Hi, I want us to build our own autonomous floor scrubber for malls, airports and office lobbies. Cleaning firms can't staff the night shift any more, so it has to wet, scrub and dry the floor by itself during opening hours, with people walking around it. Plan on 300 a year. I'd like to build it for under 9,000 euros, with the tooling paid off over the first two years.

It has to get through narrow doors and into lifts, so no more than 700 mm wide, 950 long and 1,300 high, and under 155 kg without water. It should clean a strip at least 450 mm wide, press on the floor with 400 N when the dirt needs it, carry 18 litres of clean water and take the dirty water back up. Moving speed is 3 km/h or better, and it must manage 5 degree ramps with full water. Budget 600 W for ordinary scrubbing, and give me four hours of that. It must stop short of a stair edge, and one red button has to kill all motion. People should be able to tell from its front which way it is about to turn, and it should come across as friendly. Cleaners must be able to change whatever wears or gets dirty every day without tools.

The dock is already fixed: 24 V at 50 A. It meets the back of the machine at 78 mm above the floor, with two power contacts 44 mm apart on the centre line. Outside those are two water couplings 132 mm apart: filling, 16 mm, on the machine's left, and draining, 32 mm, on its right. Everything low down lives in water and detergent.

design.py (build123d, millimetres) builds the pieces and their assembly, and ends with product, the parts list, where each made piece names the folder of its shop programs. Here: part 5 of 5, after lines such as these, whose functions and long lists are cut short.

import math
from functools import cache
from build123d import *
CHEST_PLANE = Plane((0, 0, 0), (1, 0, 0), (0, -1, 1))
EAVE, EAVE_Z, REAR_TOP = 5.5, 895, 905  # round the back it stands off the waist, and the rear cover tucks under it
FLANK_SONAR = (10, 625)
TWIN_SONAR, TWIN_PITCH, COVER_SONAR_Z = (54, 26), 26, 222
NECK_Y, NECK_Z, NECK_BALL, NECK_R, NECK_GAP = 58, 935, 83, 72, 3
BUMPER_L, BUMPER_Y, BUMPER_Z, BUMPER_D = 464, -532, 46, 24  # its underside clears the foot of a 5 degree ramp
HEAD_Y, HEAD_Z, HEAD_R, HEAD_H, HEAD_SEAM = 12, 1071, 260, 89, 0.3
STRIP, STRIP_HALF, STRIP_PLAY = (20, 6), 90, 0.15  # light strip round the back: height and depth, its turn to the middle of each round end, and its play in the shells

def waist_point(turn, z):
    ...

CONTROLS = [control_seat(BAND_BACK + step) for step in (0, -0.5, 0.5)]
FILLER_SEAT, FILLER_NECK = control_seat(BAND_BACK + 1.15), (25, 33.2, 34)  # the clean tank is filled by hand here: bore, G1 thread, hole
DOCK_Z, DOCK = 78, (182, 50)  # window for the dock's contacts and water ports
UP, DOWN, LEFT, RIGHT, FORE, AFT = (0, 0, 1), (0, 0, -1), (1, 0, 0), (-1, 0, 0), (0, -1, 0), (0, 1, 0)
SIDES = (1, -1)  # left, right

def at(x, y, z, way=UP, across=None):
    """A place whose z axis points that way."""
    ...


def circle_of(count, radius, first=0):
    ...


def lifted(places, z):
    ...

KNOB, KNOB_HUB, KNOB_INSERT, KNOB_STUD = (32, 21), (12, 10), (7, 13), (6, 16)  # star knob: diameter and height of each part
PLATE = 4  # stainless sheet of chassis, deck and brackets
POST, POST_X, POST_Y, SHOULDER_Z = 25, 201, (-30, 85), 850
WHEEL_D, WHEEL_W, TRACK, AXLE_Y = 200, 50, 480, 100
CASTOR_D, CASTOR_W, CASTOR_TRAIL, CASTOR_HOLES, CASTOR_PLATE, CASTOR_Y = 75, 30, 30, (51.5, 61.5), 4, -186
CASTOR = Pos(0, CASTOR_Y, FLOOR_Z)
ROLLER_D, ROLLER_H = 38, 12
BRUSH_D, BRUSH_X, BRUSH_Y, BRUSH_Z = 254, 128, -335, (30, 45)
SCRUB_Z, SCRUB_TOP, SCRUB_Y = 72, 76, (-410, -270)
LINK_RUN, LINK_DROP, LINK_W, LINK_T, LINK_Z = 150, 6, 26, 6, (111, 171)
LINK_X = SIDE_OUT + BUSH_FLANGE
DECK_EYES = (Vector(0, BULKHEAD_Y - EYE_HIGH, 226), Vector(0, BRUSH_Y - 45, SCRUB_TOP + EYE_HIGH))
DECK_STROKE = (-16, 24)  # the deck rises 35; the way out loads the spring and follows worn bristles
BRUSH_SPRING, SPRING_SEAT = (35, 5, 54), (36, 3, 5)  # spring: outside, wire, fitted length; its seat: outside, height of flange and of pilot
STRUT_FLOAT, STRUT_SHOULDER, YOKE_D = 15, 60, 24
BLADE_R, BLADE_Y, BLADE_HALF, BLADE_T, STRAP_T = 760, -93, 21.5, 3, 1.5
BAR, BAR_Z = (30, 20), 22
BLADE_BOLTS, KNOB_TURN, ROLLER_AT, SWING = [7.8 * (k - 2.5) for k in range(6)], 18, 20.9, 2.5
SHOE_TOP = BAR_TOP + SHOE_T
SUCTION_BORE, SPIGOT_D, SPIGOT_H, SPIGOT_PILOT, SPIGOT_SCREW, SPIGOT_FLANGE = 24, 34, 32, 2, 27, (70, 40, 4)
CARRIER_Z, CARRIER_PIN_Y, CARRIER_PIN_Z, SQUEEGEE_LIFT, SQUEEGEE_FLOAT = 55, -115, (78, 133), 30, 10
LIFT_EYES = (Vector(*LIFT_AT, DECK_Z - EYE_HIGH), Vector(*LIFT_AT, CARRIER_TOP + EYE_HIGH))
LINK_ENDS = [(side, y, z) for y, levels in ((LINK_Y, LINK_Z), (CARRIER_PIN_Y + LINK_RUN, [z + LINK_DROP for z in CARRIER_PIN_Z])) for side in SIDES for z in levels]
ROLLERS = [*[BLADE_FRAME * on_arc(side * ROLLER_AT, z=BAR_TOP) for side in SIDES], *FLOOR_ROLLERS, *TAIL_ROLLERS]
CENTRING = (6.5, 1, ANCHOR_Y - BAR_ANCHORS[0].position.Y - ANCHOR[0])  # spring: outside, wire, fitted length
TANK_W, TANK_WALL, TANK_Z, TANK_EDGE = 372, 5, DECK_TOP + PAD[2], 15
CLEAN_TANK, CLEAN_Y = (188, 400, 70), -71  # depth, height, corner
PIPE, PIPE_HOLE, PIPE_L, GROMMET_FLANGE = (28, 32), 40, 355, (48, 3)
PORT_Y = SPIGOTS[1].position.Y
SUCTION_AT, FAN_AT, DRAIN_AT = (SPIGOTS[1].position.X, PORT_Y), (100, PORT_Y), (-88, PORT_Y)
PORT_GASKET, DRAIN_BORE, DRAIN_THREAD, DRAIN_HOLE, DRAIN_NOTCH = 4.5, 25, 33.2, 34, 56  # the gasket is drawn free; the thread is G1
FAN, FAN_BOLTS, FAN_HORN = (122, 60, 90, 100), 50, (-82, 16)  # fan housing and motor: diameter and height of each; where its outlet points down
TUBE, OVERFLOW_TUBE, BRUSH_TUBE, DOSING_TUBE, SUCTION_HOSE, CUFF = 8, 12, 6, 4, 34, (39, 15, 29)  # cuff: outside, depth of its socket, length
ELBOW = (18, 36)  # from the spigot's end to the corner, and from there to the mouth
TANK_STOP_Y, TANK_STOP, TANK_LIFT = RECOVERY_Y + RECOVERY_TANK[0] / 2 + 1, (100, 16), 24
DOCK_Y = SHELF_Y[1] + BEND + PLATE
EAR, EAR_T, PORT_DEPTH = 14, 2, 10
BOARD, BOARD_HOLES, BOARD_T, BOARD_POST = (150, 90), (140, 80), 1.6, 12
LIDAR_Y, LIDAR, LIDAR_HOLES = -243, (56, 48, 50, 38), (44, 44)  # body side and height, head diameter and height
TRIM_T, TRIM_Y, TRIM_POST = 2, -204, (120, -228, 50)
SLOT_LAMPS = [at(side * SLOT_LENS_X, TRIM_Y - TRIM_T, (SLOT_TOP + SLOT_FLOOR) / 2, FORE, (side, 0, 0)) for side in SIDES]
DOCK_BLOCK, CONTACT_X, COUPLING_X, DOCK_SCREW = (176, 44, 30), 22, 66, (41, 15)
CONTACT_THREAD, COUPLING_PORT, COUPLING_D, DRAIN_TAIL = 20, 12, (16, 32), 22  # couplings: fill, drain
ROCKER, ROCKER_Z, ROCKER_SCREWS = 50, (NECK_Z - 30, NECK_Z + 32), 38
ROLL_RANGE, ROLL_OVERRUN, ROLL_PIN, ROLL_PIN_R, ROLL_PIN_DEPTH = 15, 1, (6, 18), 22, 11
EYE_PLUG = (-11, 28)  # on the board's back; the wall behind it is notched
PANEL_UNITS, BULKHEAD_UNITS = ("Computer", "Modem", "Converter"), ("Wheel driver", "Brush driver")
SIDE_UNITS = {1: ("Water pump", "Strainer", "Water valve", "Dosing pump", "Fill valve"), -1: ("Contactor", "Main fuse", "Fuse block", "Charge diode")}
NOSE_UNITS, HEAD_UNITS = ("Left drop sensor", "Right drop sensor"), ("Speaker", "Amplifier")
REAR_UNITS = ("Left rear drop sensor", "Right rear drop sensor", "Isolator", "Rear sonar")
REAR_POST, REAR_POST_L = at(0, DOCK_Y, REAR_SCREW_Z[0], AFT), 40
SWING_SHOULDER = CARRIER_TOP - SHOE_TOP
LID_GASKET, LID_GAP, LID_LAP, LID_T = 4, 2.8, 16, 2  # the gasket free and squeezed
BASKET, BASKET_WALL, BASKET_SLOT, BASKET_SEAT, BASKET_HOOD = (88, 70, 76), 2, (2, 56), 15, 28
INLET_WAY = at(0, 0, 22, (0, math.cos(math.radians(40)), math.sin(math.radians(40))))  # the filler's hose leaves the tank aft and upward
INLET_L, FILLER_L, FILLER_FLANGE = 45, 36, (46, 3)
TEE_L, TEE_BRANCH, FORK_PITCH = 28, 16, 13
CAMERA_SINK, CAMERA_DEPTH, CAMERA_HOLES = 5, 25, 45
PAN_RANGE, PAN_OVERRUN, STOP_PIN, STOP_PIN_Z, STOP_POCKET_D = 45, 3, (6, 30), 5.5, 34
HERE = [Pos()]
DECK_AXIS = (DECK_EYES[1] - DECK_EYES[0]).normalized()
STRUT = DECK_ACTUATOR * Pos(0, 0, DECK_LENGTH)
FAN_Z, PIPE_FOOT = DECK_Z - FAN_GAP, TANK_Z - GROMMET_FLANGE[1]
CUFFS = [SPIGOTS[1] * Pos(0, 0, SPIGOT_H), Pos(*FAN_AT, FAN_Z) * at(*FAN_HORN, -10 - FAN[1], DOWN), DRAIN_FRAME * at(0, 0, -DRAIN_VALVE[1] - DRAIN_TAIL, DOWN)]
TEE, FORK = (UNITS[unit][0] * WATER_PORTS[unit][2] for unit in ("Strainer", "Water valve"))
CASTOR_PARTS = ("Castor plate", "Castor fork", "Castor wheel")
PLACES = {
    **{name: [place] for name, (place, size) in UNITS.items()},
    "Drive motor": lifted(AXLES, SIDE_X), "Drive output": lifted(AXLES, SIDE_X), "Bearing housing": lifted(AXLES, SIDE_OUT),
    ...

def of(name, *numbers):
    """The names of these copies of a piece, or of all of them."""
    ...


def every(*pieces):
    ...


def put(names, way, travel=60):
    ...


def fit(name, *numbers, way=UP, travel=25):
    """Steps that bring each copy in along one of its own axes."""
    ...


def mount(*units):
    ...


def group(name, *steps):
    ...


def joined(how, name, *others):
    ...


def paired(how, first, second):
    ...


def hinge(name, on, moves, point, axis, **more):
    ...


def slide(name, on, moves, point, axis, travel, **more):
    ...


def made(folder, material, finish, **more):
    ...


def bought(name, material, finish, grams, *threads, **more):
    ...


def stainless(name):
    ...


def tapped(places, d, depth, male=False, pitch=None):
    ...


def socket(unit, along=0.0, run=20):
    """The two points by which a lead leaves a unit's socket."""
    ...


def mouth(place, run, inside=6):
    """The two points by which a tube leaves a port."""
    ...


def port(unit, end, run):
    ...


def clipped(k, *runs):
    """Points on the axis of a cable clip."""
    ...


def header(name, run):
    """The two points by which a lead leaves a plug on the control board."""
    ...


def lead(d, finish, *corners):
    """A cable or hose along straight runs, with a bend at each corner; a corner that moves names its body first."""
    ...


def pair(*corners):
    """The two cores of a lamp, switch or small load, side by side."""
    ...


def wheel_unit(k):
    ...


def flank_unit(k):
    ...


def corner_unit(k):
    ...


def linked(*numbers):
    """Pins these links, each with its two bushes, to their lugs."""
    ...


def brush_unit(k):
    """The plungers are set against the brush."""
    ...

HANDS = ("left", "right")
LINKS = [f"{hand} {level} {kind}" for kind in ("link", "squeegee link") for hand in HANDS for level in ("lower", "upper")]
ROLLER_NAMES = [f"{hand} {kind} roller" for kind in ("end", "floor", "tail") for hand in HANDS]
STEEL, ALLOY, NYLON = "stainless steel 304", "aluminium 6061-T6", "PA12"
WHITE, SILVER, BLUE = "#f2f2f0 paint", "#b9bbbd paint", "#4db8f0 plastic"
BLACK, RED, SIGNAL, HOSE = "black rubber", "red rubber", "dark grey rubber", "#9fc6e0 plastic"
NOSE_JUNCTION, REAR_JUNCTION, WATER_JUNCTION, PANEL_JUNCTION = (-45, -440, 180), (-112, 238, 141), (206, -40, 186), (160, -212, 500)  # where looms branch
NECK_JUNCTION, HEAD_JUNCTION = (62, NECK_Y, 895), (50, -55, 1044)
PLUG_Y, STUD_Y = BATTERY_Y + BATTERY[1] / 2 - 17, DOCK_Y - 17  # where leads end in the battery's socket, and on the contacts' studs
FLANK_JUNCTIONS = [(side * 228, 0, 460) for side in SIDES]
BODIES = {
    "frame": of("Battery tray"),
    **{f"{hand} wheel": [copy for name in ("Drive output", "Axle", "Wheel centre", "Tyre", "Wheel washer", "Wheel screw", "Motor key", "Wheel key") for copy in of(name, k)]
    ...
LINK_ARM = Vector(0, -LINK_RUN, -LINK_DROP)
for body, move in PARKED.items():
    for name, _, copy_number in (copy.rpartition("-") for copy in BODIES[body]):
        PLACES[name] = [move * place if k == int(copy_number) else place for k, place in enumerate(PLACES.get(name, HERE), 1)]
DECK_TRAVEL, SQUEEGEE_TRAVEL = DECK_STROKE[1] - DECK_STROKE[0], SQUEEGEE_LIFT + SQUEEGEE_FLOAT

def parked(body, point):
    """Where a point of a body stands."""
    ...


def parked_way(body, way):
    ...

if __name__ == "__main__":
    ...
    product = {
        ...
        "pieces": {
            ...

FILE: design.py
            "Squeegee actuator rod": bought("electric linear actuator 24 V, 300 N, 10 mm/s, stroke 40, with end switches", "stainless steel", "chrome", 150),
            "Squeegee bar": made("squeegee_bar", STEEL, "stainless steel"),
            "Front blade": made("front_blade", "rubber NR", "#3a3030 rubber"),
            "Rear blade": made("rear_blade", "rubber NR", "#3a3030 rubber"),
            "Front strap": made("front_strap", STEEL, "stainless steel"),
            "Rear strap": made("rear_strap", STEEL, "stainless steel"),
            "Blade screw": stainless("ISO7380 M5x45"),
            "Wing nut": stainless("DIN315 M5"),
            "End flap": made("end_flap", "rubber NR", "#3a3030 rubber"),
            "Flap washer": stainless("ISO7089 M4"),
            "Flap screw": bought("knurled thumb screw DIN 653 M4 x 12", "stainless steel", "steel", 6, tapped(HERE, 4, 12, male=True)),
            "Squeegee shoe": made("squeegee_shoe", STEEL, "stainless steel"),
            "Shoe seal": made("shoe_seal", "foam", "black"),
            "Star knob": bought("star knob 32 with stainless stud M6 x 16", "PA6", "yellow plastic", 7),
            "Knob stud": bought("star knob 32 with stainless stud M6 x 16", "stainless steel", "steel", 7, tapped(HERE, *KNOB_STUD, male=True)),
            "Spigot": made("spigot", NYLON, "white plastic"),
            "Spigot screw": stainless("ISO7380 M5x8"),
            "Slide pad": made("slide_pad", "acetal (POM)", "white plastic"),
            "Swing screw": bought("shoulder screw ISO 7379 8 x 12, M6", "stainless steel", "steel", 12, tapped(lifted(HERE, -SWING_SHOULDER), 6, 11, male=True)),
            "Hose cuff": bought("hose cuff 32 for a stretch suction hose, EPDM", "rubber EPDM", BLACK, 14),
            "Elbow cuff": bought("elbow cuff 32 for a stretch suction hose, EPDM", "rubber EPDM", BLACK, 28),
            "Roller": made("roller", "acetal (POM)", "black plastic"),
            "Roller screw": bought("shoulder screw ISO 7379 8 x 12, M6", "stainless steel", "steel", 12, tapped(lifted(HERE, -ROLLER_H), 6, 11, male=True)),
            "Carrier": made("carrier", STEEL, "stainless steel"),
            "Centring spring": made("centring_spring", STEEL, "stainless steel"),
            "Spring anchor": bought("grooved spring anchor M4, 7 high", "stainless steel", "steel", 2, tapped(HERE, 4, PLATE, male=True)),
            "Suction motor": bought("bypass suction motor 24 V 250 W, two stages, tangential outlet", "steel", "zinc steel", 2300, tapped(circle_of(3, FAN_BOLTS, 30), 5, 12)),
            "Fan gasket": made("fan_gasket", "foam", "black"),
            "Fan collar": bought("acoustic foam sleeve 122 x 90 x 60", "foam", "dark grey", 25),
            "Fan screw": stainless("ISO7380 M5x16"),
            "Fan spacer": bought("spacer sleeve 5.3 x 8 x 4", "stainless steel", "steel", 1),
            "Clean tank": made("clean_tank", "HDPE", "#dfe8ee plastic"),
            "Recovery tank": made("recovery_tank", "HDPE", "#6f7378 plastic"),
            "Tank inlet": bought("push-in tank elbow 50 for a 25 hose", "TPE", "black plastic", 45),
            "Filler neck": bought("flanged filler neck G1 for a 25 hose", "PP", "dark grey plastic", 14, tapped(HERE, FILLER_NECK[1], 14, male=True, pitch=2.309)),
            "Filler nut": bought("back nut G1", "PP", "black plastic", 3, tapped(lifted(HERE, 7), FILLER_NECK[1], 7, pitch=2.309)),
            "Filler cap": bought("vented plug cap 25", "TPE", "dark grey plastic", 10),
            "Tank fitting": bought("barbed tank fitting 16 with push-in socket for 8 mm tube", "acetal (POM)", "black plastic", 6),
            "Overflow fitting": bought("barbed tank fitting 16 with push-in socket for 12 mm tube", "acetal (POM)", "black plastic", 6),
            "Drain fitting": bought("flanged tank outlet G1, bore 25", "PP", "black plastic", 12, tapped(HERE, DRAIN_THREAD, 15, male=True, pitch=2.309)),
            "Drain seal": bought("flat seal 34 x 48 x 2, EPDM", "rubber EPDM", BLACK, 2),
            "Drain valve": bought("full-bore ball cock G1 with hose tail 32", "PP", "blue plastic", 90, tapped(HERE, DRAIN_THREAD, 18, pitch=2.309)),
            "Port gasket": made("port_gasket", "foam", "black"),
            "Tank stop": made("tank_stop", STEEL, "stainless steel"),
            "Tank stop screw": stainless("ISO7380 M4x8"),
            "Dosing tee": bought("push-in stem tee 8 x 8, branch 4", "acetal (POM)", "grey plastic", 7),
            "Hose fork": bought("push-in stem divider 8 to 2 x 6", "acetal (POM)", "grey plastic", 9),
            "Level switch": bought("float switch, side entry, push-in stem 16", "PP", "white plastic", 14),
            "Port seal": bought("top-hat tank seal 16 in a 20 hole, EPDM", "rubber EPDM", BLACK, 3),
            "Grommet": bought("pipe seal 32 in a 40 hole, EPDM", "rubber EPDM", BLACK, 12),
            "Standpipe": made("standpipe", "PVC", "grey plastic"),
            "Basket": made("basket", NYLON, "white plastic"),
            "Float valve": bought("ball float shut-off with cage, for 32 pipe", "PVC", "white plastic", 70),
            "Tank lid": made("tank_lid", STEEL, "stainless steel"),
            "Lid gasket": made("lid_gasket", "foam", "black"),
            "Lid nut": bought("closed blind rivet nut M5 with spacer collar", "stainless steel", "steel", 4, tapped(lifted(HERE, LID_GAP), 5, 12)),
            "Lid screw": bought("knurled thumb screw DIN 464 M5 x 12", "stainless steel", "steel", 15, tapped(HERE, 5, 12, male=True)),
            "Pouch tray": made("pouch_tray", STEEL, "stainless steel"),
            "Tray screw": stainless("ISO7380 M5x12"),
            "Pouch": bought("refillable chemical pouch 1 L with quick coupling", "LDPE", "#bfe3c0 plastic", 60),
            "Water pump": bought("diaphragm pump 24 V 20 W, 2 L/min", "PP", "black plastic", 600),
            "Strainer": bought("in-line water strainer, 50 mesh", "PP", "#cfd8dc plastic", 80),
            "Water valve": bought("water solenoid valve 2/2, 24 V 5 W, shut at rest", "PA6", "black plastic", 150),
            "Fill valve": bought("water solenoid valve 2/2, 24 V 5 W, shut at rest", "PA6", "black plastic", 150),
            "Dosing pump": bought("peristaltic dosing pump 24 V 5 W", "PA6", "blue plastic", 180),
            "Electronics panel": made("electronics_panel", STEEL, "stainless steel"),
            "Panel screw": stainless("ISO7380 M4x8"),
            "Computer": bought("fanless navigation computer 12 V 45 W with inertial unit", "aluminium", "dark grey paint", 1500),
            "Modem": bought("cellular and Wi-Fi router 12 V 5 W", "aluminium", "black paint", 200),
            "Converter": bought("DC-DC converter 24 V to 12 V, 120 W, limited to 10 A", "aluminium", "aluminium", 350),
            "Wheel driver": bought("dual brushless motor driver 24 V, 2 x 25 A, with brake outputs and a forward inhibit input", "aluminium", "blue paint", 500),
            "Brush driver": bought("motor driver 24 V: 2 x 25 A brushes, 15 A suction, 2 x 5 A actuators", "aluminium", "blue paint", 500),
            "Contactor": bought("safety contactor 24 V 100 A with linked contacts", "PBT-GF30", "black plastic", 400),
            "Main fuse": bought("fuse 80 A in a bolt-down holder", "PBT-GF30", "black plastic", 90),
            "Isolator": bought("battery isolator switch 24 V 100 A", "PBT-GF30", "red plastic", 220),
            "Fuse block": bought("blade fuse block with negative bar and relay 24 V 30 A, two fuses 7.5 A, one 5 A and one 1 A", "PBT-GF30", "black plastic", 140),
            "Charge diode": bought("ideal diode module 24 V 60 A with fuse 60 A", "aluminium", "black paint", 160),
            "Left drop sensor": bought("infrared drop sensor 5 V, RS-485", "ABS", "black plastic", 15),
            "Right drop sensor": bought("infrared drop sensor 5 V, RS-485", "ABS", "black plastic", 15),
            "Left rear drop sensor": bought("infrared drop sensor 5 V, RS-485", "ABS", "black plastic", 15),
            "Right rear drop sensor": bought("infrared drop sensor 5 V, RS-485", "ABS", "black plastic", 15),
            "Rear sonar": bought("sealed wide-angle ultrasonic sensor with infrared dock receiver, 5 V, RS-485", "ABS", "black plastic", 60),
            "Safety relay": bought("two-channel safety relay 24 V 2 W, contacts 6 A, with monitored reset", "PA6", "yellow plastic", 150),
            "Speaker": bought("boxed loudspeaker 50 mm, 4 ohm 5 W", "ABS", "black plastic", 90),
            "Amplifier": bought("audio amplifier module 12 V 10 W", "ABS", "black plastic", 60),
            "Unit screw": stainless("ISO7380 M4x6"),
            "Control board": made("control_board", "FR4", "green"),
            "Eye board": made("eye_board", "FR4", "black"),
            "Board post": bought("hexagon standoff M3 x 12, male-female", "brass", "brass", 2, tapped(HERE, 3, 5, male=True), tapped(lifted(HERE, BOARD_POST), 3, 9)),
            "Board screw": stainless("ISO7380 M3x6"),
            "Lidar": bought("2D lidar 12 V 4 W, 270 degrees", "PC", "black plastic", 250, tapped([Pos(side * LIDAR_HOLES[0] / 2, 0) for side in SIDES], 4, 9)),
            "Lidar screw": stainless("ISO7380 M4x10"),
            "Slot trim": made("slot_trim", "aluminium 5052-H32", "black paint"),
            "Trim post": bought("hexagon standoff M4 x 50, male-female", "stainless steel", "steel", 16, tapped(HERE, 4, 6, male=True), tapped(lifted(HERE, TRIM_POST[2]), 4, 12)),
            "Trim screw": stainless("ISO7380 M4x8"),
            "Slot lens": made("slot_lens", "PC", "#ecd98f plastic"),
            "Slot lamp": bought("addressable amber LED bar 100 x 10, 12 V 1.5 W, potted", "PC", "white plastic", 5),
            "Dock block": made("dock_block", "PVC", "dark grey plastic"),
            "Dock screw": stainless("ISO7380 M5x20"),
            "Charge contact": made("charge_contact", "brass C360", "nickel"),
            "Contact nut": {"bought": "ISO4032 M8", "material": "brass", "finish": "brass"},  # they carry the charging current
            "Fill coupling": bought("self-sealing water coupling 16, side outlet for 8 mm tube", "brass", "nickel", 55),
            "Drain coupling": bought("self-sealing drain coupling, bore 25, with hose tail 32", "PVC", "grey plastic", 35),
            "Chest panel": made("chest_panel", "ABS", WHITE),
            "Chest foot": made("chest_foot", NYLON, "white plastic"),
            "Left chest leg": made("left_chest_leg", NYLON, "white plastic"),
            "Right chest leg": made("right_chest_leg", NYLON, "white plastic"),
            "Rear band": made("rear_band", "ABS", "#66686b paint"),
            "Heart bezel": made("heart_bezel", "ABS", SILVER),
            "Heart": made("heart", "PC", "#f0c46a plastic"),
            "Camera surround": made("camera_surround", NYLON, "#8c8e90 paint"),
            "Camera": bought("stereo depth camera 90 x 25 x 25, USB 5 V 3 W", "aluminium", "black paint", 75, tapped([at(side * CAMERA_HOLES / 2, 0, -CAMERA_DEPTH, DOWN) for side in SIDES], 3, 5)),
            "Camera screw": stainless("ISO7380 M3x6"),
            "Stop button": bought("one-piece mushroom stop switch, 22 mm, latching, two NC contacts", "PA6", "red plastic", 60, tapped(HERE, 22, 14, male=True, pitch=1.5)),
            "Key switch": bought("one-piece key switch, 22 mm, off and on, 24 V 2 A", "PA6", "black plastic", 45, tapped(HERE, 22, 14, male=True, pitch=1.5)),
            "Reset button": bought("one-piece flush push button, 22 mm, one NO contact, 24 V 2 A", "PA6", "blue plastic", 30, tapped(HERE, 22, 14, male=True, pitch=1.5)),
            "Stop nut": bought("ring nut M22 x 1.5", "PA6", "black plastic", 3, tapped(lifted(HERE, 6), 22, 6, pitch=1.5)),
            "Left panel": made("left_panel", "ABS", SILVER),
            "Right panel": made("right_panel", "ABS", SILVER),
            "Left band": made("left_band", "ABS", "#66686b paint"),
            "Right band": made("right_band", "ABS", "#66686b paint"),
            "Left front foot": made("left_front_foot", NYLON, "white plastic"),
            "Right front foot": made("right_front_foot", NYLON, "white plastic"),
            "Left rear foot": made("left_rear_foot", NYLON, "white plastic"),
            "Right rear foot": made("right_rear_foot", NYLON, "white plastic"),
            "Left post block": made("left_post_block", NYLON, "white plastic"),
            "Right post block": made("right_post_block", NYLON, "white plastic"),
            "Left lens": made("left_lens", "PC", BLUE),  # lenses and light rings are opal, and have the colour of their lamps
            "Right lens": made("right_lens", "PC", BLUE),
            "Lamp": bought("addressable colour LED module 12 V 1 W with touch input", "PC", "white plastic", 6),
            "Wheel cover": made("wheel_cover", "ABS", "#8f9193 paint"),
            "Light ring": made("light_ring", "acrylic", BLUE),
            "Ring strip": bought("addressable colour LED ring 305 x 9, 12 V 6 W, potted", "PVC", "white plastic", 30),
            "Twin sonar": bought("sealed twin ultrasonic sensor 5 V", "ABS", "#d5d6d8 plastic", 18),
            "Insert": {"bought": "INSERT M5x8"},
            "Cover screw": stainless("ISO7380 M5x12"),
            "Flank screw": stainless("ISO4762 M5x35"),
            "Rear cover": made("rear_cover", "ABS", SILVER),
            "Rear washer": stainless("ISO7089 M6"),
            "Rear screw": bought("knurled thumb screw DIN 653 M6 x 16", "stainless steel", "steel", 21, tapped(HERE, 6, 16, male=True)),
            "Rear nut": {"bought": "CLINCH M6", "material": "hardened stainless steel", "finish": "stainless steel"},  # the precipitation-hardened kind for stainless sheet
            "Rear post": bought("hexagon standoff M6 x 40, male-female", "stainless steel", "steel", 25, tapped(HERE, 6, 6, male=True), tapped(lifted(HERE, REAR_POST_L), 6, 18)),
            "Hood": made("hood", "ABS", "#101010 paint"),
            "Sonar": bought("sealed ultrasonic sensor 25 mm, 5 V", "ABS", "#e2e2e2 plastic", 15),
            "Corner sonar": bought("sealed wide-angle ultrasonic sensor 25 mm, 5 V", "ABS", "black plastic", 15),
            "Left corner bracket": made("left_corner_bracket", NYLON, "black plastic"),
            "Right corner bracket": made("right_corner_bracket", NYLON, "black plastic"),
            "Corner screw": stainless("ISO7380 M4x8"),
            "Sensor insert": {"bought": "INSERT M4x6"},
            "Hood pin": made("hood_pin", STEEL, "stainless steel"),
            "Hood screw": stainless("ISO7380 M5x12"),
            "Hood knob": bought("knurled thumb screw DIN 653 M5 x 16, black", "stainless steel", "blackened steel", 12, tapped(HERE, 5, 16, male=True)),
            "Bumper rail": made("bumper_rail", "aluminium 6063-T6", "black anodised aluminium"),
            "Bumper": made("bumper", "rubber EPDM", "#2e3032 rubber"),
            "Bumper switch": bought("safety edge contact strip 14 x 464, normally closed", "TPE", "#35c2b0 plastic", 40),
            "Bumper screw": stainless("ISO7380 M4x12"),
            "Bumper nut": stainless("ISO10511 M4"),
            "Neck ear": made("neck_ear", ALLOY, "aluminium"),
            "Neck screw": stainless("ISO4762 M5x16"),
            "Roll bearing outer": {"bought": "BEARING 608"},
            "Roll bearing inner": {"bought": "BEARING 608"},
            "Roll shim": bought("shim ring 8 x 12 x 1", "stainless steel", "steel", 0.5),
            "Rocker": made("rocker", ALLOY, "aluminium"),
            "Trunnion": {"bought": "ISO2338 8x20"},
            "Roll grub": stainless("ISO4026 M4x20"),
            "Pan bearing outer": {"bought": "BEARING 6003"},
            "Pan bearing inner": {"bought": "BEARING 6003"},
            "Neck post": made("neck_post", STEEL, "stainless steel"),
            "Post clip": bought("shaft circlip DIN 471 17 x 1, groove 16.2 x 1.1", "spring steel", "blackened spring steel", 0.833, flexible=True),
            "Pan grub": stainless("ISO4026 M4x5"),
            "Stop pin": {"bought": "ISO2338 6x30"},
            "Roll stop pin": {"bought": "ISO2338 6x18"},
            "Servo": bought("servo actuator 24 V, 200:1, 6 N m peak, 3 N m rated, with absolute encoder", "aluminium", "black paint", 190),
            "Servo shaft": bought("servo actuator 24 V, 200:1, 6 N m peak, 3 N m rated, with absolute encoder", "steel", "steel", 20),
            "Servo screw": stainless("ISO4762 M3x35"),
            "Neck sleeve": made("neck_sleeve", "ABS", "#e2e2e0 paint"),
            "Sleeve screw": stainless("ISO7380 M4x12"),
            "Head plate": made("head_plate", "aluminium 5052-H32", "aluminium"),
            "Plate screw": stainless("ISO4762 M4x12"),
            "Upper shell": made("upper_shell", "ABS", "#e2e2e0 paint"),
            "Lower shell": made("lower_shell", "ABS", "#e2e2e0 paint"),
            "Head socket": made("head_socket", NYLON, "white plastic"),
            "Head pillar": made("head_pillar", NYLON, "white plastic"),
            "Head insert": {"bought": "INSERT M4x6"},
            "Head screw": stainless("ISO4762 M4x20"),
            "Head strip": bought("white LED strip 20 x 6 in a domed opal sleeve with round end caps, 12 V 5 W", "PVC", "#d8dde0 plastic", 55),
            "Bezel": made("bezel", "ABS", WHITE),
            "Eye mask": made("eye_mask", "ABS", "#050505 plastic"),
            "Visor": made("visor", "acrylic", "clear")},
        "bodies": BODIES,
        # Screws are stainless. Those that go in tapped metal are set with thread locker, except the ones that are turned by hand; only the four on turning shafts are listed
        "joins": [
            *paired("glue", every("Wheel screw", "Hub screw"), every("Axle", "Brush shaft")),
            *[join for plate in every("Left side plate", "Right side plate") for join in joined("weld", plate, *every("Battery tray", "Bulkhead", "Nose plate"))],  # TIG, in a jig
            *paired("press", of("Wheel bearing outer"), of("Bearing housing", 1, 1, 2, 2)), *paired("press", of("Wheel bearing inner"), of("Axle", 1, 1, 2, 2)),
            *paired("press", of("Shaft seal"), of("Bearing housing")), *paired("press", of("Link bush"), 2 * of("Link")),
            *joined("press", "Rear nut-1", "Shoulder plate-1"), *joined("glue", "Shoe seal-1", "Spigot-1"), *joined("glue", "Top deck-1", *of("Port gasket")),
            *paired("snap", every("Deck grommet", "Wall grommet", "Round grommet", "Head grommet"),
                    every(*6 * ["Top deck"], "Left side plate", "Bulkhead", "Right side plate", "Bulkhead", "Left side plate", "Right side plate", "Shoulder plate", *2 * ["Head plate"])),
            *paired("press", every("Hose cuff", "Elbow cuff", "Dosing tee", "Hose fork"), ["Spigot-2", "Suction motor-1", "Drain valve-1", "Spigot-1", "Drain coupling-1", "Strainer-1", "Water valve-1"]),
            *joined("glue", "Top deck-1", *of("Pad")), *joined("press", "Suction motor-1", "Fan collar-1"),
            *joined("rests", "Recovery tank-1", *of("Pad")[:3]), *joined("rests", "Clean tank-1", *of("Pad")[3:]), *joined("rests", "Pouch-1", "Pouch tray-1"),
            *joined("press", "Recovery tank-1", *of("Grommet"), "Port seal-6"), *joined("press", "Clean tank-1", *of("Port seal")[:5], "Tank inlet-1"), *joined("press", "Filler neck-1", "Filler cap-1"),
            *paired("press", every("Tank fitting", "Overflow fitting", "Level switch"), of("Port seal")),
            *paired("press", of("Standpipe"), of("Grommet")), *joined("rests", "Basket-1", "Standpipe-1"), *joined("glue", "Float valve-1", "Standpipe-2"),
            *joined("glue", "Lid gasket-1", "Tank lid-1"), *joined("press", "Recovery tank-1", *of("Lid nut")),  # set like blind rivets
            *joined("glue", "Slot trim-1", *every("Slot lamp", "Slot lens")), *joined("glue", "Dock block-1", *every("Fill coupling", "Drain coupling")),
            # The inserts, here and in the head, are melted in with a hot tip
            *paired("press", of("Insert"), every("Chest foot", "Chest foot", "Left chest leg", "Right chest leg", "Left post block", "Right post block")),
            *paired("press", of("Sensor insert"), every(*2 * ["Left corner bracket"], *2 * ["Right corner bracket"])),
            *joined("glue", "Chest panel-1", *every("Chest foot", "Left chest leg", "Right chest leg", "Heart bezel", "Camera surround", "Rear band")), *joined("glue", "Heart-1", "Heart bezel-1", "Lamp-3"),
            *[join for k, hand in enumerate(("Left", "Right"), 1) for join in (
                *joined("glue", f"{hand} panel-1", *every(*[f"{hand} {part}" for part in ("front foot", "rear foot", "post block", "lens", "band")]), f"Twin sonar-{k}", f"Wheel cover-{k}"),
                *joined("glue", f"Wheel cover-{k}", f"Ring strip-{k}", f"Light ring-{k}", f"Twin sonar-{k + 2}"), *joined("glue", "Shoulder plate-1", f"Lamp-{k}"))],
            *joined("glue", "Nose plate-1", *of("Sonar")), *paired("glue", of("Corner sonar"), every("Right corner bracket", "Left corner bracket")),
            *joined("press", "Bumper-1", "Bumper rail-1", "Bumper switch-1"),
            *paired("press", of("Roll bearing outer"), of("Neck ear")), *paired("press", of("Roll bearing inner"), ["Servo shaft-2", "Trunnion-1"]),
            *joined("press", "Rocker-1", *every("Pan bearing outer", "Roll stop pin")), *joined("press", "Neck post-1", *every("Pan bearing inner", "Stop pin")),
            *joined("glue", "Lower shell-1", *of("Head socket")), *joined("glue", "Upper shell-1", "Head strip-1", "Bezel-1", *of("Head pillar")),
            *paired("press", of("Head insert"), of("Head pillar")), *joined("glue", "Eye mask-1", "Bezel-1", "Visor-1")],
        "joints": [
            *[hinge(f"{hand} drive", "frame", f"{hand} wheel", (side * TRACK / 2, AXLE_Y, WHEEL_D / 2), LEFT) for side, hand in zip(SIDES, HANDS)],
            hinge("castor swivel", "frame", "castor fork", CASTOR.position, UP), hinge("castor roll", "castor fork", "castor wheel", (0, CASTOR_Y + CASTOR_TRAIL, CASTOR_D / 2), LEFT),
            *[hinge(link, "frame", link, (side * LINK_X, y, z), LEFT) for link, (side, y, z) in zip(LINKS, LINK_ENDS)],
            hinge("deck level", LINKS[0], "deck", (LINK_X, BRUSH_Y, LINK_Z[0] - LINK_DROP), LEFT),
            hinge("actuator swing", "frame", "deck actuator", DECK_EYES[0], LEFT),
            slide("deck lift", "deck actuator", "deck rod", STRUT.position, DECK_AXIS, (0, DECK_TRAVEL), after={"deck float": 0}),
            slide("deck float", "deck rod", "strut yoke", DECK_EYES[1], -DECK_AXIS, (0, STRUT_FLOAT), after={"deck lift": -DECK_STROKE[0]}),
            *[hinge(f"{hand} scrub", "deck", f"{hand} brush", (side * BRUSH_X, BRUSH_Y, SCRUB_Z), UP) for side, hand in zip(SIDES, HANDS)],
            hinge("carrier level", LINKS[4], "carrier", (LINK_X, CARRIER_PIN_Y, CARRIER_PIN_Z[0]), LEFT),
            {**slide("squeegee float", "carrier", "squeegee rod", LIFT_EYES[1], DOWN, (0, SQUEEGEE_FLOAT), holds_by="load", after={"squeegee lift": -SQUEEGEE_LIFT}), "type": "turn-slide", "about": LEFT},  # the floor carries it
            slide("squeegee lift", "squeegee rod", "squeegee actuator", LIFT_EYES[1], DOWN, (-SQUEEGEE_TRAVEL, 0), after={"squeegee float.slide": 0}),
            # It covers the brushes' track in bends of 2.5 m radius and more. Half a metre before a tighter turn the controller shuts the water and lifts the deck, and the squeegee dries on
            hinge("squeegee swing", "carrier", "squeegee", (0, BLADE_Y, CARRIER_Z), UP, range=[-SWING, SWING]),
            *[hinge(name, on, name, roller.position, roller.z_axis.direction) for name, on, roller in zip(ROLLER_NAMES, 2 * ["squeegee"] + 2 * ["carrier"] + 2 * ["frame"], ROLLERS)],
            hinge("head roll", "frame", "neck", (0, NECK_Y, NECK_Z), AFT, range=[-ROLL_RANGE, ROLL_RANGE]),
            hinge("head pan", "neck", "head", (0, NECK_Y, ROCKER_Z[1]), UP, range=[-PAN_RANGE, PAN_RANGE])],
        "loops": [*[{"between": [LINKS[k], "deck" if k < 4 else "carrier"], "at": list(parked(LINKS[k], LINK_ARM + (side * LINK_X, y, z))), "axis": LEFT} for k, (side, y, z) in enumerate(LINK_ENDS) if k % 4],
                  {"between": ["strut yoke", "deck"], "at": list(parked("deck", DECK_EYES[1])), "axis": LEFT}, {"between": ["squeegee actuator", "frame"], "at": list(LIFT_EYES[0]), "axis": LEFT}],
        "stops": [*[{"joint": "deck lift", "at": end, "between": every("Deck actuator rod", "Deck actuator")} for end in (0, DECK_TRAVEL)],
                  *[{"joint": "squeegee lift", "at": end, "between": every("Squeegee actuator rod", "Squeegee actuator")} for end in (-SQUEEGEE_TRAVEL, 0)],
                  *[{"joint": "squeegee float.slide", "at": end, "between": ["Float bracket-1", "Eye pin-3"]} for end in (0, SQUEEGEE_FLOAT)],
                  *[{"joint": "squeegee swing", "at": end, "between": ["Swing screw-1", "Carrier-1"]} for end in (-SWING, SWING)],
                  *[{"joint": "deck float", "at": end, "between": every("Strut yoke", stop)} for end, stop in ((0, "Strut screw"), (STRUT_FLOAT, "Spring seat"))]],
        "springs": [{"copy": "Brush spring-1", **{end: [body, list(parked(body, (STRUT * Pos(0, 0, SPRING_SEAT[1] + z)).position))] for end, body, z in (("from", "deck rod", 0), ("to", "strut yoke", BRUSH_SPRING[2]))}},
                    *[{"copy": f"Centring spring-{k}", "from": ["carrier", list((end * Pos(0, 0, CENTRING[2])).position)], "to": ["squeegee", list(end.position)]}
                      for k, end in enumerate(PLACES["Centring spring"], 1)]],
        "drives": [*[{"joint": f"{hand} drive", "by": of("Drive motor", k) + of("Drive output", k), "rated": 21, "peak": 40, "speed": 573, "brake": True} for k, hand in enumerate(HANDS, 1)],
                   *[{"joint": f"{hand} scrub", "by": of("Brush motor", k) + of("Brush shaft", k), "rated": 10, "peak": 20, "speed": 1200} for k, hand in enumerate(HANDS, 1)],
                   {"joint": "deck lift", "by": every("Deck actuator", "Deck actuator rod"), "rated": 1000, "peak": 1000, "speed": 6},
                   {"joint": "squeegee lift", "by": every("Squeegee actuator", "Squeegee actuator rod"), "rated": 300, "peak": 300, "speed": 10},
                   *[{"joint": joint, "by": of("Servo", k) + of("Servo shaft", k), "rated": 3, "peak": 6, "speed": 60} for k, joint in enumerate(("head pan", "head roll"), 1)]],
        "tools": [{"on": "Clean tank-1", "at": [0, CLEAN_Y, TANK_Z + CLEAN_TANK[1] / 2], "payload_kg": 21.2}],
        "rolls": {"along": FORE, "wheels": [[f"{hand} drive", f"Tyre-{k}"] for k, hand in enumerate(HANDS, 1)] + [["castor roll", "Castor wheel-1"]]},
        "carries": [{"on": ["Clean tank-1"], "newtons": 210}, {"on": ["Recovery tank-1"], "newtons": 250}],
        # Rails. Battery 24 V, 100 Ah -> isolator, whose knob stands in the rear cover -> fuse 80 A -> the contactor, and the fuse block.
        # The key switch, behind a 1 A fuse, pulls in the fuse block's relay, which feeds control board and converter, 7.5 A each: with the key off nothing draws current.
        # The dock charges with 50 A through a fused diode, so that its contacts are dead to the touch.
        # 24 V switched, from the contactor: wheel driver (two motors of 25 A peak, their brakes and encoders), brush driver (two brush motors of 25 A peak,
        #   suction motor 15 A, two actuators 5 A with their end switches) and, behind the fuse block's 5 A fuse, the head's two servos.
        # 24 V, 4 A, from the control board to the safety relay, and from that, as the safe rail: contactor coil 0.4 A, water pump 0.9 A, dosing pump and two valves 0.2 A each.
        # 12 V, 10 A, from the converter: computer (it feeds camera and lidar), modem and amplifier, and behind the board's 3 A fuse the lamps, 2 A, which a data line sets.
        # 5 V, 2 A, made on the control board: its controller, the eyes (multiplexed, 0.15 A each), sonars, drop sensors and level switches.
        # The stop button's two contacts open the safety relay: all drives and pumps lose their supply, the valves shut, the brakes fall in, and the board reads it.
        #   The relay closes again only by the reset button, in series with the contactor's linked contact, so a welded contactor keeps it open.
        # The bumper's strip bars forward travel at the wheel driver, and the board reads it: the robot stops, and can back off.
        # The fill valve shuts at the clean tank's full switch; should it stick, the overflow runs to the floor, by a loop that rises over the tank and so spills nothing on a slope.
        # It draws 600 W in ordinary work, which the 2400 Wh give for 4 hours, and 900 W at most: the five 250 W motors run at part load.
        # Plugs, lugs and the ties that hold the looms to the frame aren't drawn
        "cables": [
            lead(8, RED, (-141, PLUG_Y, 206), *socket("Isolator", -8, 64)[::-1]),
            lead(8, RED, *socket("Isolator", 8, 40), (-125, 186, 180), *socket("Main fuse", -8, 51)[::-1]),
            lead(8, RED, *socket("Main fuse", 8, 30), *socket("Contactor", -8, 36)[::-1]),
            lead(8, RED, *socket("Contactor", 8, 36), (-222, -150, 236), (-160, -158, 236), *socket("Wheel driver", -14, 45)[::-1]),
            lead(8, BLACK, (-150, PLUG_Y, 194), (-150, 160, 190), (-208, 160, 190), (-206, 90, 214), (-210, -20, 216), (-216, -155, 232), (-150, -158, 232), *socket("Wheel driver", -5, 36)[::-1]),
            *[lead(6, colour, *socket("Wheel driver", 14, drop), *socket("Brush driver", -14, drop)[::-1]) for colour, drop in ((RED, 66), (BLACK, 74))],
            lead(6, RED, (-CONTACT_X, STUD_Y, DOCK_Z), (-22, 226, 110), (-22, 226, 170), (-112, 238, 170), (-150, 198, 176), (-202, 198, 178), (-204, 130, 226), *socket("Charge diode", -8, 29)[::-1]),  # charging
            lead(6, RED, *socket("Charge diode", 8, 36), (-210, 130, 218), (-208, 192, 184), (-140, 192, 184), *socket("Isolator", 0, 50)[::-1]),
            lead(6, BLACK, (CONTACT_X, STUD_Y, DOCK_Z), (0, STUD_Y, 90), (-12, 226, 130), (-12, 226, 196), (-120, 238, 196), (-120, PLUG_Y, 196)),
            *[lead(8, BLACK, *socket("Wheel driver", along, drop), *way, (side * 108, -92, 122), (side * 80, 10, 84), (side * 80, 58, 92))  # drive motors
              for side, along, drop, way in ((-1, 0, 40, [(-112, -92, 185)]), (1, 7, 66, [(112, -158, 196), (112, -92, 200)]))],
            *[lead(8, BLACK, *socket("Brush driver", along, drop), *way, *clipped(k, -side * over, side * 48), (side * BRUSH_X, -205, 122), ("deck", side * BRUSH_X, -232, 171), ("deck", side * BRUSH_X, -280, 171))
              for k, (side, along, drop, way, over) in enumerate(((1, 14, 22, [(150, -131, 212)], 14), (-1, -7, 66, [(-40, -130, 189), (-150, -130, 220)], 14)))],  # brush motors
            lead(6, BLACK, *socket("Brush driver", 0, 50), (98, -90, 204), (98, -90, 138), (26, 30, 143), (26, 152, 143), (42, 162, 186), (64, 173, 190)),  # suction motor
            lead(4, BLACK, *socket("Brush driver", 7, 46), (122, -97, 212), (122, -97, 267), ("squeegee actuator", 81, -97, 267)),  # actuators
            lead(4, BLACK, *socket("Brush driver", -18, 26), (95, -184, 232), ("deck actuator", 70, -184, 210), ("deck actuator", 45, -184, 210)),
            lead(5, RED, *socket("Main fuse", 0, 20), *socket("Fuse block", -11, 58)[::-1]),
            lead(5, BLACK, (-130, PLUG_Y, 194), (-130, 168, 190), (-200, 168, 190), (-200, 130, 238), *socket("Fuse block", -7, 30)[::-1]),
            lead(4, RED, *socket("Contactor", 12, 18), (-200, 40, 226), *socket("Fuse block", 11, 40)[::-1]),
            *[lead(5, RED, *socket("Fuse block", along, 22), (-230, 102 - along, 256), (-228, 80, 312 - along), (-234, -68 + 2 * along, 314 - along), (-234, -68 + 2 * along, 360 + along),
                   (-215, -150, 356 + along), (-160, -226, 360 + along), *way)
              for along, way in ((-3, header("Supply", 28)[::-1]), (3, [(160, -226, 368), *socket("Converter", -14, 36)[::-1]]), (0, [(168, -222, 364), PANEL_JUNCTION]))],
            *pair(*socket("Fuse block", 7, 16), (-235, 112, 262), (-235, 112, 372), (-205, 120, 450), (-205, 120, 808), (-8, 205, 812), (-8, 205, 876), *mouth(CONTROLS[1], -40, 56)),  # key switch
            lead(4, RED, *socket("Converter", 0, 36), (167, -200, 630), *socket("Computer", -16, 36)[::-1]),
            lead(3, RED, *socket("Converter", 14, 18), *socket("Modem", -10, 23)[::-1]),
            lead(4, RED, *socket("Converter", 7, 22), (150, -222, 448), *header("Lights", 30)[::-1]),
            lead(4, SIGNAL, *socket("Modem", 0, 24), (150, -186, 620), *socket("Computer", -8, 26)[::-1]),
            lead(4, SIGNAL, *socket("Computer", 0, 44), (-30, -210, 625), (0, -212, 601), (0, -236, 607)),  # depth camera
            lead(4, SIGNAL, *socket("Computer", 8, 34), (-172, -186, 626), (-172, -186, 312), (0, -186, 312), (0, -217, 312)),  # lidar
            lead(4, SIGNAL, *socket("Computer", 16, 22), (-160, -196, 614), (-160, -214, 448), *header("Computer", 22)[::-1]),
            lead(4, SIGNAL, *header("Coil", 22), (-162, -218, 376), (-162, -194, 356), (-162, -190, 250), (-166, -160, 248), (-205, -155, 248), *socket("Contactor", 0, 22)[::-1]),
            lead(5, SIGNAL, *header("Stop", 24), (-156, -218, 456), (-156, -186, 700), (-140, -172, 762), (-150, -80, 830), (-150, 196, 830), *socket("Safety relay", -12, 24)[::-1]),
            lead(4, SIGNAL, *socket("Safety relay", 0, 33), (0, 205, 888), *mouth(CONTROLS[0], -40, 56)),  # stop button
            *pair(*socket("Safety relay", 8, 33), (8, 205, 876), *mouth(CONTROLS[2], -40, 56)),  # reset button
            lead(3, SIGNAL, *header("Drives", 26), (-168, -216, 368), (-166, -192, 350), (-166, -180, 238), *socket("Wheel driver", -18, 18)[::-1]),
            lead(3, SIGNAL, *socket("Wheel driver", 18, 80), *socket("Brush driver", 18, 80)[::-1]),
            lead(5, SIGNAL, *header("Hood", 32), (-160, -226, 360), (-164, -182, 354), (-160, -178, 262), (-45, -178, 225), (-45, -425, 205), NOSE_JUNCTION),
            *[lead(3, SIGNAL, NOSE_JUNCTION, *mouth(sonar, -18, 36)) for sonar in PLACES["Sonar"]],
            *[lead(3, SIGNAL, NOSE_JUNCTION, (side * 160, -425, 205), (side * 205, -405, 205), *end)
              for side, sonar, unit in zip(SIDES, PLACES["Corner sonar"][::-1], NOSE_UNITS) for end in (mouth(sonar, -18, 36), socket(unit, 0, 26)[::-1])],
            lead(3, BLACK, NOSE_JUNCTION, (-100, -468, 128), (-165, -472, 120), (-192, -470, 105), (-200, -472, 50), (-232, -466, 33), (-258, -500, 33), (-256, -521, BUMPER_Z), (-226, -521, BUMPER_Z)),  # bumper's strip, by a plug
            lead(5, SIGNAL, *header("Rear", 36), (-170, -230, 362), (-170, -186, 352), (-168, -180, 228), (-135, -150, 210), (-135, -92, 208), (-130, -92, 140), (-100, 0, 144.5), (-100, 170, 144.5), REAR_JUNCTION),
            lead(3, SIGNAL, REAR_JUNCTION, *socket(REAR_UNITS[1], 0, 20)[::-1]), lead(3, SIGNAL, REAR_JUNCTION, (118, 238, 141), *socket(REAR_UNITS[0], 0, 20)[::-1]),

            lead(3, SIGNAL, REAR_JUNCTION, (-108, 222, 143), (-108, 224, 164), (-70, 246, 160), *socket("Rear sonar", 0, 20)[::-1]),
            lead(5, SIGNAL, *header("Water", 30), (166, -222, 372), (166, -188, 356), (164, -186, 318), (135, -184, 290), (135, -158, 249), (220, -155, 249), (220, -120, 195), WATER_JUNCTION),
            *[core for unit, drop in (("Water valve", 24), ("Water pump", 50), ("Dosing pump", 20), ("Fill valve", 12)) for core in pair(WATER_JUNCTION, *socket(unit, 0, drop)[::-1])],
            *[line for side, hand, junction in zip(SIDES, HANDS, FLANK_JUNCTIONS) for line in (
                lead(5, SIGNAL, *header(f"{hand.capitalize()} flank", 36), (side * 175, -215, 460), (side * 228, -110, 460), junction),
                lead(3, SIGNAL, junction, (side * 222, -110, 440), (side * 162, -177, 375), (side * 162, -177, 300), *mouth(SLOT_LAMPS[side < 0], -24, -1)[::-1]),
                lead(3, SIGNAL, junction, (side * 224, *FLANK_SONAR), (side * 246, *FLANK_SONAR)),
                lead(3, SIGNAL, junction, (side * 210, 35, 520), (side * 210, 35, SHOULDER_Z - 10)),
                lead(3, SIGNAL, junction, (side * 280, -1, 371.5), (side * 306, -1, 371.5)),
                lead(3, SIGNAL, junction, (side * 275, -1, 330), (side * 275, -1, COVER_SONAR_Z), (side * 301, -1, COVER_SONAR_Z)))],
            *pair(FLANK_JUNCTIONS[0], (222, 112, 540), (205, 125, 700), (200, 130, 785), (40, 254, 785), *mouth(PLACES["Level switch"][2], 21, -8)[::-1]),  # level switches
            *[core for switch in PLACES["Level switch"][:2] for core in pair(FLANK_JUNCTIONS[1], (-222, -70, 450), *mouth(switch, 30, -8)[::-1])],
            *pair(*header("Heart", 44), (50, -234, 470), (52, -226, 640), (0, -172, 762), (0, -189, 773)),
            lead(2, SIGNAL, *header("Heart", 40), (55, -230, 470), (57, -226, 640), (5, -172, 762), (5, -189, 773)),  # its data line and touch input
            lead(6, SIGNAL, *header("Head", 34), (158, -218, 462), PANEL_JUNCTION), lead(4, RED, *socket("Converter", -7, 44), PANEL_JUNCTION),
            lead(3, SIGNAL, *socket("Computer", -12, 14), (150, -204, 606), PANEL_JUNCTION),  # sound, on through the head's loom to the amplifier
            lead(8, SIGNAL, PANEL_JUNCTION, (158, -190, 690), (135, -172, 760), (130, -110, 795), *clipped(2, 38, -40), (100, 50, 872), NECK_JUNCTION),
            lead(3, SIGNAL, NECK_JUNCTION, (70, NECK_Y + 25, 872), ("neck", 40, NECK_Y, 888), ("neck", 19, NECK_Y, 888)),  # servos
            lead(3, SIGNAL, NECK_JUNCTION, (40, 111, 895), (40, 111, NECK_Z), (19, 111, NECK_Z)),
            lead(8, SIGNAL, NECK_JUNCTION, ("neck", 50, NECK_Y - 12, 930), ("neck", 50, NECK_Y, 978), ("head", 56, NECK_Y + 10, 1005), ("head", 50, NECK_Y + 10, 1075),
                 ("head", 50, 25, 1068), ("head", *clipped(3, 22)[0]), ("head", *HEAD_JUNCTION)),
            *[lead(3, SIGNAL, *[("head", *p) for p in (HEAD_JUNCTION, *mouth(board * at(*EYE_PLUG, 0, DOWN), 45, -2)[::-1])]) for board in PLACES["Eye board"]],
            *pair(*[("head", *p) for p in (HEAD_JUNCTION, (20, -60, HEAD_Z + 6), (0, 230, HEAD_Z), (0, HEAD_Y + HEAD_R - STRIP[1] + 2, HEAD_Z))]),
            lead(4, SIGNAL, *[("head", *p) for p in (HEAD_JUNCTION, (24, -40, 1056), (24, NECK_Y, 1052), *socket("Amplifier", 10, 22)[::-1])]),
            *pair(*[("head", *p) for p in (*socket("Amplifier", -10, 20), (-50, NECK_Y + 10, 1056), (-50, NECK_Y - 15, 1020), *socket("Speaker", 0, 22)[::-1])]),
            # Hoses: tank, strainer, tee, pump, valve, fork, brushes; the chemical; suction and exhaust; filling at the dock or by the filler, overflow and draining
            lead(TUBE, HOSE, *mouth(PLACES["Tank fitting"][0], 50, -8), (236, 118, 380), (236, 112, 329), (280, 150, 290), port("Strainer", 0, 0)[0]),
            lead(TUBE, HOSE, mouth(TEE * Pos(0, 0, TEE_L), 0)[0], port("Water pump", 0, 0)[0]),
            lead(TUBE, HOSE, *port("Water pump", 1, 35), (270, -120, 262), *port("Water valve", 0, 36)[::-1]),
            *[lead(BRUSH_TUBE, HOSE, *mouth(FORK * Pos(-side * FORK_PITCH / 2, 0, TEE_L), 8), *way, ("deck", side * 74, -365, 180), ("deck", side * 74, -365, 88))
              for side, way in ((1, [(200, -157, 233), (74, -160, 232), (74, -250, 205)]), (-1, [(196, -162, 241), (130, -158, 241), (90, -180, 262), (-74, -180, 262), (-74, -195, 205)]))],
            lead(DOSING_TUBE, HOSE, (130, -34, 778), (165, -34, 778), (165, 45, 778), (205, 50, 765), (205, 52, 440), (222, 62, 410), (230, 102, 385), (232, 102, 325), (268, 80, 300), *port("Dosing pump", 0, 24)[::-1]),
            lead(DOSING_TUBE, HOSE, *port("Dosing pump", 1, 24), (200, 16, 256), *mouth(TEE * at(0, -TEE_BRANCH, TEE_L / 2, FORE), 18)[::-1]),
            lead(SUCTION_HOSE, "grey rubber", *[("squeegee", 0, BLADE_Y + ELBOW[1] + out, SHOE_TOP + SPIGOT_H + ELBOW[0]) for out in (-12, 13)], (3, PORT_Y, 78), (*SUCTION_AT, 228), tuple(CUFFS[0].position)),
            lead(SUCTION_HOSE, "grey rubber", tuple(CUFFS[1].position), (*tuple(CUFFS[1].position)[:2], 45)),
            lead(TUBE, HOSE, (COUPLING_X + 3, DOCK_Y - COUPLING_PORT, DOCK_Z), (200, DOCK_Y - COUPLING_PORT, DOCK_Z), (200, 238, 170), (288, 180, 238), port("Fill valve", 0, 0)[0]),
            lead(TUBE, HOSE, *port("Fill valve", 1, 36), (240, 108, 256), (240, 108, 420), (226, -58, 520), *mouth(PLACES["Tank fitting"][1], 40, -8)[::-1]),
            lead(FILLER_NECK[0], HOSE, *mouth(FILLER_SEAT, -75, FILLER_L - 12), *mouth(PLACES["Tank inlet"][0] * INLET_WAY, 155, 12 - INLET_L)[::-1]),
            lead(OVERFLOW_TUBE, HOSE, *mouth(PLACES["Overflow fitting"][0], 44, -8), (236, -42, 765), (226, 20, 765), (230, 8, 670), (243, -76, 480), (237, -76, 360), (237, -76, 328), (266, -76, 300), (266, -40, 250), (265, -40, 60)),
            lead(SUCTION_HOSE, "grey rubber", tuple(CUFFS[2].position), (*DRAIN_AT, 236), (-COUPLING_X, DOCK_Y - DRAIN_TAIL - ELBOW[0], 128), (-COUPLING_X, DOCK_Y - DRAIN_TAIL - ELBOW[0], DOCK_Z + ELBOW[1] - 12))],
        "order": [
            put(of("Battery tray"), UP), put(of("Left side plate"), LEFT), put(of("Bulkhead"), RIGHT), put(of("Right side plate"), RIGHT), put(of("Nose plate"), FORE),
            *fit("Wall grommet"), *fit("Round grommet", 1, 2), put(every(*CASTOR_PARTS), DOWN, 110), *fit("Castor screw"), *fit("Castor nut", travel=110),
            *fit("Deck bracket", 1), *fit("Bracket screw", 1, 2), *fit("Bracket nut", 1, 2), *fit("Cable clip", 1, 2), *fit("Clip screw", 1, 2),
            *mount(*BULKHEAD_UNITS, *REAR_UNITS), *fit("Rear post"), *fit("Roller", 5, 6), *fit("Roller screw", 5, 6), *fit("Sonar"), *corner_unit(1), *corner_unit(2),
            group("deck", put(of("Brush deck"), UP), *linked(1, 2, 3, 4),
                  *[put(of("Brush motor", k) + of("Brush shaft", k), UP, 170) for k in (1, 2)], *fit("Brush motor screw"), *fit("Nozzle"), *fit("Nozzle nut"),
                  *fit("Deck bracket", 2, 3), *fit("Bracket screw", 3, 4, 5, 6), *fit("Bracket nut", 3, 4, 5, 6),
                  put(of("Deck weight"), DOWN), *fit("Weight screw"), *fit("Brush key", way=LEFT, travel=8)),
            put(["@deck"], DOWN, 200), *fit("Link pin", 1, 2, 3, 4), *fit("Link clip", 1, 2, 3, 4, way=LEFT, travel=15), *fit("Hood pin"), *fit("Hood screw", travel=14),
            group("strut", put(every("Deck actuator", "Deck actuator rod"), UP), *fit("Spring seat"), *fit("Brush spring"), *fit("Strut yoke", travel=50), *fit("Strut screw", travel=110)),
            put(["@strut"], parked_way("deck actuator", DECK_AXIS.cross(Vector(LEFT))), 60), *fit("Eye pin", 1, travel=21), *fit("Strut pin", travel=38), *fit("Eye clip", 1, 4, way=LEFT, travel=12),
            group("carriage", put(of("Squeegee shoe"), UP), *fit("Spigot", 1), *fit("Spigot screw", 1, 2), *fit("Shoe seal", way=DOWN), *fit("Slide pad"), *fit("Spring anchor", 1, 2),
                  group("carrier", put(of("Carrier"), UP), *linked(5, 6, 7, 8), *fit("Float bracket"), *fit("Bracket screw", 9, 10), *fit("Bracket nut", 9, 10), *fit("Spring anchor", 3, 4),
                        *fit("Roller", 3, 4), *fit("Roller screw", 3, 4)),
                  put(["@carrier"], UP), *fit("Swing screw"), *[{"put": of("Centring spring", k), "path": [[side * 18, 0, 0], [side * 70, 0, 0]]} for k, side in enumerate(SIDES, 1)], *fit("Elbow cuff", 1)),
            put(["@carriage"], DOWN, 170), *fit("Link pin", 5, 6, 7, 8), *fit("Link clip", 5, 6, 7, 8, way=LEFT, travel=15),
            *wheel_unit(1), *wheel_unit(2),
            group("dock", *fit("Dock block"), *fit("Charge contact", travel=50), *fit("Contact nut", 1, 2), *fit("Contact nut", 3, 4),
                  *fit("Fill coupling", travel=55), *fit("Drain coupling", travel=55)), put(["@dock"], AFT), *fit("Dock screw"), *fit("Elbow cuff", 2),
            put(of("Battery"), AFT, 330), *fit("Battery screw"),
            group("top deck", put(of("Top deck"), UP), *fit("Deck grommet"), put(of("Fan gasket"), DOWN), *fit("Fan spacer"),
                  put(of("Suction motor"), DOWN), put(of("Fan collar"), DOWN, 110), *fit("Fan screw"), *fit("Spigot", 2), *fit("Spigot screw", 3, 4), *fit("Hose cuff", 1, 2),
                  *fit("Eye bracket"), *fit("Bracket screw", 7, 8), *fit("Bracket nut", 7, 8),
                  put(every("Squeegee actuator", "Squeegee actuator rod"), DOWN), *fit("Eye pin", 2, travel=21), *fit("Eye clip", 2, way=LEFT, travel=12),
                  put(of("Lidar"), DOWN), *fit("Lidar screw"), *fit("Trim post"), put(of("Slot trim"), DOWN), *fit("Trim screw"), *fit("Slot lamp"), *fit("Slot lens"), put(every("Pad", "Port gasket"), UP)),
            put(["@top deck"], UP, 260), *fit("Deck screw"), *fit("Deck nut"),
            {"put": of("Eye pin", 3), "path": [[60, 0, 0], [0, 100, 0], [0, 0, -110]]}, {"put": of("Eye clip", 3), "path": [[0, 100, 0], [0, 0, -110]]},
            *fit("Upright"), *fit("Upright screw", travel=30), *mount(*SIDE_UNITS[1], *SIDE_UNITS[-1]),
            *[{"put": of(name), "path": [[0, -PORT_DEPTH - 2, 0], [130, 0, 0]]} for name in ("Dosing tee", "Hose fork")],
            put(of("Electronics panel"), UP), *fit("Panel screw"), *mount(*PANEL_UNITS), *fit("Board post", 1, 2, 3, 4), *fit("Control board"), *fit("Board screw", 1, 2, 3, 4),
            *fit("Clean tank", travel=520), *fit("Port seal", 1, 2, 3, 4, 5), *fit("Tank fitting"), *fit("Overflow fitting"), *fit("Level switch", 1, 2, travel=60),
            put(of("Pouch tray"), UP, 160), *fit("Tray screw"), *fit("Tank inlet"), put(of("Tank stop"), UP), *fit("Tank stop screw"),
            group("neck", group("post", *fit("Neck post"), *[put(of("Pan bearing outer", k) + of("Pan bearing inner", k), DOWN) for k in (2, 1)], *fit("Post clip", way=DOWN, travel=50), *fit("Stop pin", travel=35)),
                  *fit("Rocker"), *fit("Roll stop pin"), put(["@post"], UP, 70),
                  put(["Servo-1", "Servo shaft-1"], DOWN), *fit("Servo screw", 1, 2, 3, 4, travel=40), *fit("Pan grub"), *fit("Trunnion"), *fit("Roll shim"),
                  *[step for k, side in enumerate(SIDES, 1) for step in (
                      group(f"ear {k}", *fit("Neck ear", k), put(of("Roll bearing outer", k) + of("Roll bearing inner", k), (0, -side, 0))), put([f"@ear {k}"], (0, side, 0)))],
                  put(["Servo-2", "Servo shaft-2"], AFT), *fit("Servo screw", 5, 6, 7, 8, travel=40), *fit("Roll grub"), *fit("Neck sleeve", travel=140), *fit("Sleeve screw")),
            group("shoulders", put(of("Shoulder plate"), UP), *fit("Rear nut"), *fit("Round grommet", 3), *fit("Cable clip", 3), *fit("Clip screw", 3),
                  put(["@neck"], UP), *fit("Neck screw"), *mount("Safety relay"), put(of("Lamp", 1, 2), DOWN)),
            put(["@shoulders"], UP), *fit("Shoulder screw", travel=30),
            group("chest", put(of("Chest panel"), UP), put(of("Chest foot"), AFT), put(every("Left chest leg", "Right chest leg"), DOWN), *fit("Insert", 1, 2, 3, 4),
                  put(of("Heart bezel"), CHEST_PLANE.z_dir), put(of("Camera surround"), -CHEST_PLANE.z_dir), *fit("Heart"), *fit("Lamp", 3, way=DOWN), *fit("Camera", travel=40), *fit("Camera screw"),
                  put(of("Rear band"), UP, 90), *[step for name in ("Stop button", "Key switch", "Reset button") for step in fit(name, travel=50)], *fit("Stop nut", travel=40),
                  *fit("Filler neck", travel=45), *fit("Filler nut", travel=40), *fit("Filler cap")),
            put(["@chest"], UP, 650), *fit("Cover screw", 1, 2, travel=100), *fit("Cover screw", 3, 4, travel=50),
            *flank_unit(1), *flank_unit(2),
            group("chin", *fit("Lower shell"), *fit("Head socket")), put(["@chin"], UP, 80),
            group("face", put(of("Head plate"), UP), *fit("Head grommet"), *fit("Cable clip", 4), *fit("Clip screw", 4),
                  *mount(*HEAD_UNITS), *fit("Board post", *range(5, 13)), *fit("Eye board"), *fit("Board screw", *range(5, 13))),
            put(["@face"], UP, 100), *fit("Plate screw"),
            group("crown", *fit("Upper shell"), *fit("Head pillar", way=DOWN), *fit("Head insert"), *fit("Head strip", way=DOWN)), put(["@crown"], UP, 100), *fit("Head screw", travel=50),
            *fit("Bezel"), *fit("Eye mask"), *fit("Visor"),
            # From here on come the pieces that an operator takes off and puts back by hand
            {"put": of("Pouch"), "path": [[0, 0, 2], [0, 380, 0]]},
            group("recovery tank", *fit("Recovery tank"), *fit("Lid nut"), *fit("Port seal", 6), *fit("Level switch", 3, travel=60),
                  group("outlet", *fit("Drain fitting"), *fit("Drain seal", way=DOWN)), {"put": ["@outlet"], "path": [[0, 0, 30], [20, -50, 0], [0, 0, 420]]}, *fit("Drain valve", way=DOWN),
                  *fit("Grommet", way=DOWN), *fit("Standpipe", way=DOWN, travel=PIPE_L + 10),
                  {"put": of("Basket"), "path": [[0, 0, BASKET_SEAT + 1], [0, -18, 0], [0, 0, 130]]}, {"put": of("Float valve"), "path": [[0, 0, 26], [-30, -30, 0], [0, 0, 130]]},
                  group("lid", *fit("Tank lid"), *fit("Lid gasket", way=DOWN)), put(["@lid"], UP), *fit("Lid screw")),
            {"put": ["@recovery tank"], "path": [[0, 0, TANK_LIFT], [0, 280, 0]]}, *fit("Hose cuff", 3),
            {"put": of("Rear cover"), "turn": {"at": list(waist_point(180, REAR_TOP)), "axis": LEFT, "angle": 5}, "path": [[0, 0, -14], [0, 130, 0]]}, *fit("Rear washer"), *fit("Rear screw"),
            group("squeegee", put(of("Squeegee bar"), UP), put(of("Front blade"), FORE), put(of("Rear blade"), AFT), put(of("Front strap"), FORE), put(of("Rear strap"), AFT),
                  *fit("Blade screw", travel=55), *fit("Wing nut"), *fit("End flap"), *fit("Flap washer"), *fit("Flap screw"), *fit("Roller", 1, 2), *fit("Roller screw", 1, 2)),
            put(["@squeegee"], DOWN), *[{"put": of("Star knob", k) + of("Knob stud", k), "path": [[0, 0, 17], [0, -70, 0], [side * 150, 0, 0]]} for k, side in enumerate(SIDES, 1)],
            *brush_unit(1), *brush_unit(2),
            group("hood", put(of("Hood"), UP), group("bumper", put(of("Bumper rail"), UP), put(of("Bumper"), LEFT, 470), put(of("Bumper switch"), LEFT, 470)), put(["@bumper"], FORE),
                  *fit("Bumper screw"), *fit("Bumper nut")),
            put(["@hood"], FORE, 340), *fit("Hood knob")],
        "show": [{"move": {"roll": 100, "head pan": -40}, "seconds": 1},
                 {"move": {"roll": 200, "head pan": 40}, "seconds": 1},
                 {"move": {"deck lift": -DECK_STROKE[0], "deck float": 0, "squeegee lift": -SQUEEGEE_LIFT, "squeegee float.slide": 0, "head pan": 0, "left scrub": -360, "right scrub": 360}, "seconds": 1.2},
                 {"move": {"roll": 500, "deck lift": 3 - DECK_STROKE[0], "deck float": 3, "squeegee lift": -SQUEEGEE_LIFT - 5, "squeegee float.slide": 5,
                           "left scrub": -1080, "right scrub": 1080, "head roll": 14, "squeegee swing": 2}, "seconds": 1.2, "steady": True},
                 {"move": {"roll": 800, "left scrub": -1800, "right scrub": 1800, "head roll": -14, "squeegee swing": -2}, "seconds": 1.2, "steady": True},
                 {"move": {"roll": 950, "deck lift": 0, "deck float": 0, "left scrub": -2160, "right scrub": 2160, "head roll": 0, "squeegee swing": 0}, "seconds": 1},
                 {"move": {"roll": 1100, "squeegee lift": 0, "squeegee float.slide": 0}, "seconds": 0.8}],
        "spec": {"size": [630, 830, 1160], "grams": 140000, "volts": 24, "watts": 600, "run_hours": 4,
                 "flows": [{"of": "air", "bar": -0.12, "in": list(parked("squeegee", (0, BLADE_Y, BAR_Z + 5))), "out": [*FAN_AT, PIPE_FOOT + 5], "bore": 20},
                           {"of": "water", "bar": 1, "in": mouth(PLACES["Tank fitting"][0], 0)[0], "out": mouth(PLACES["Nozzle"][0], 0)[0], "bore": 4}]}}
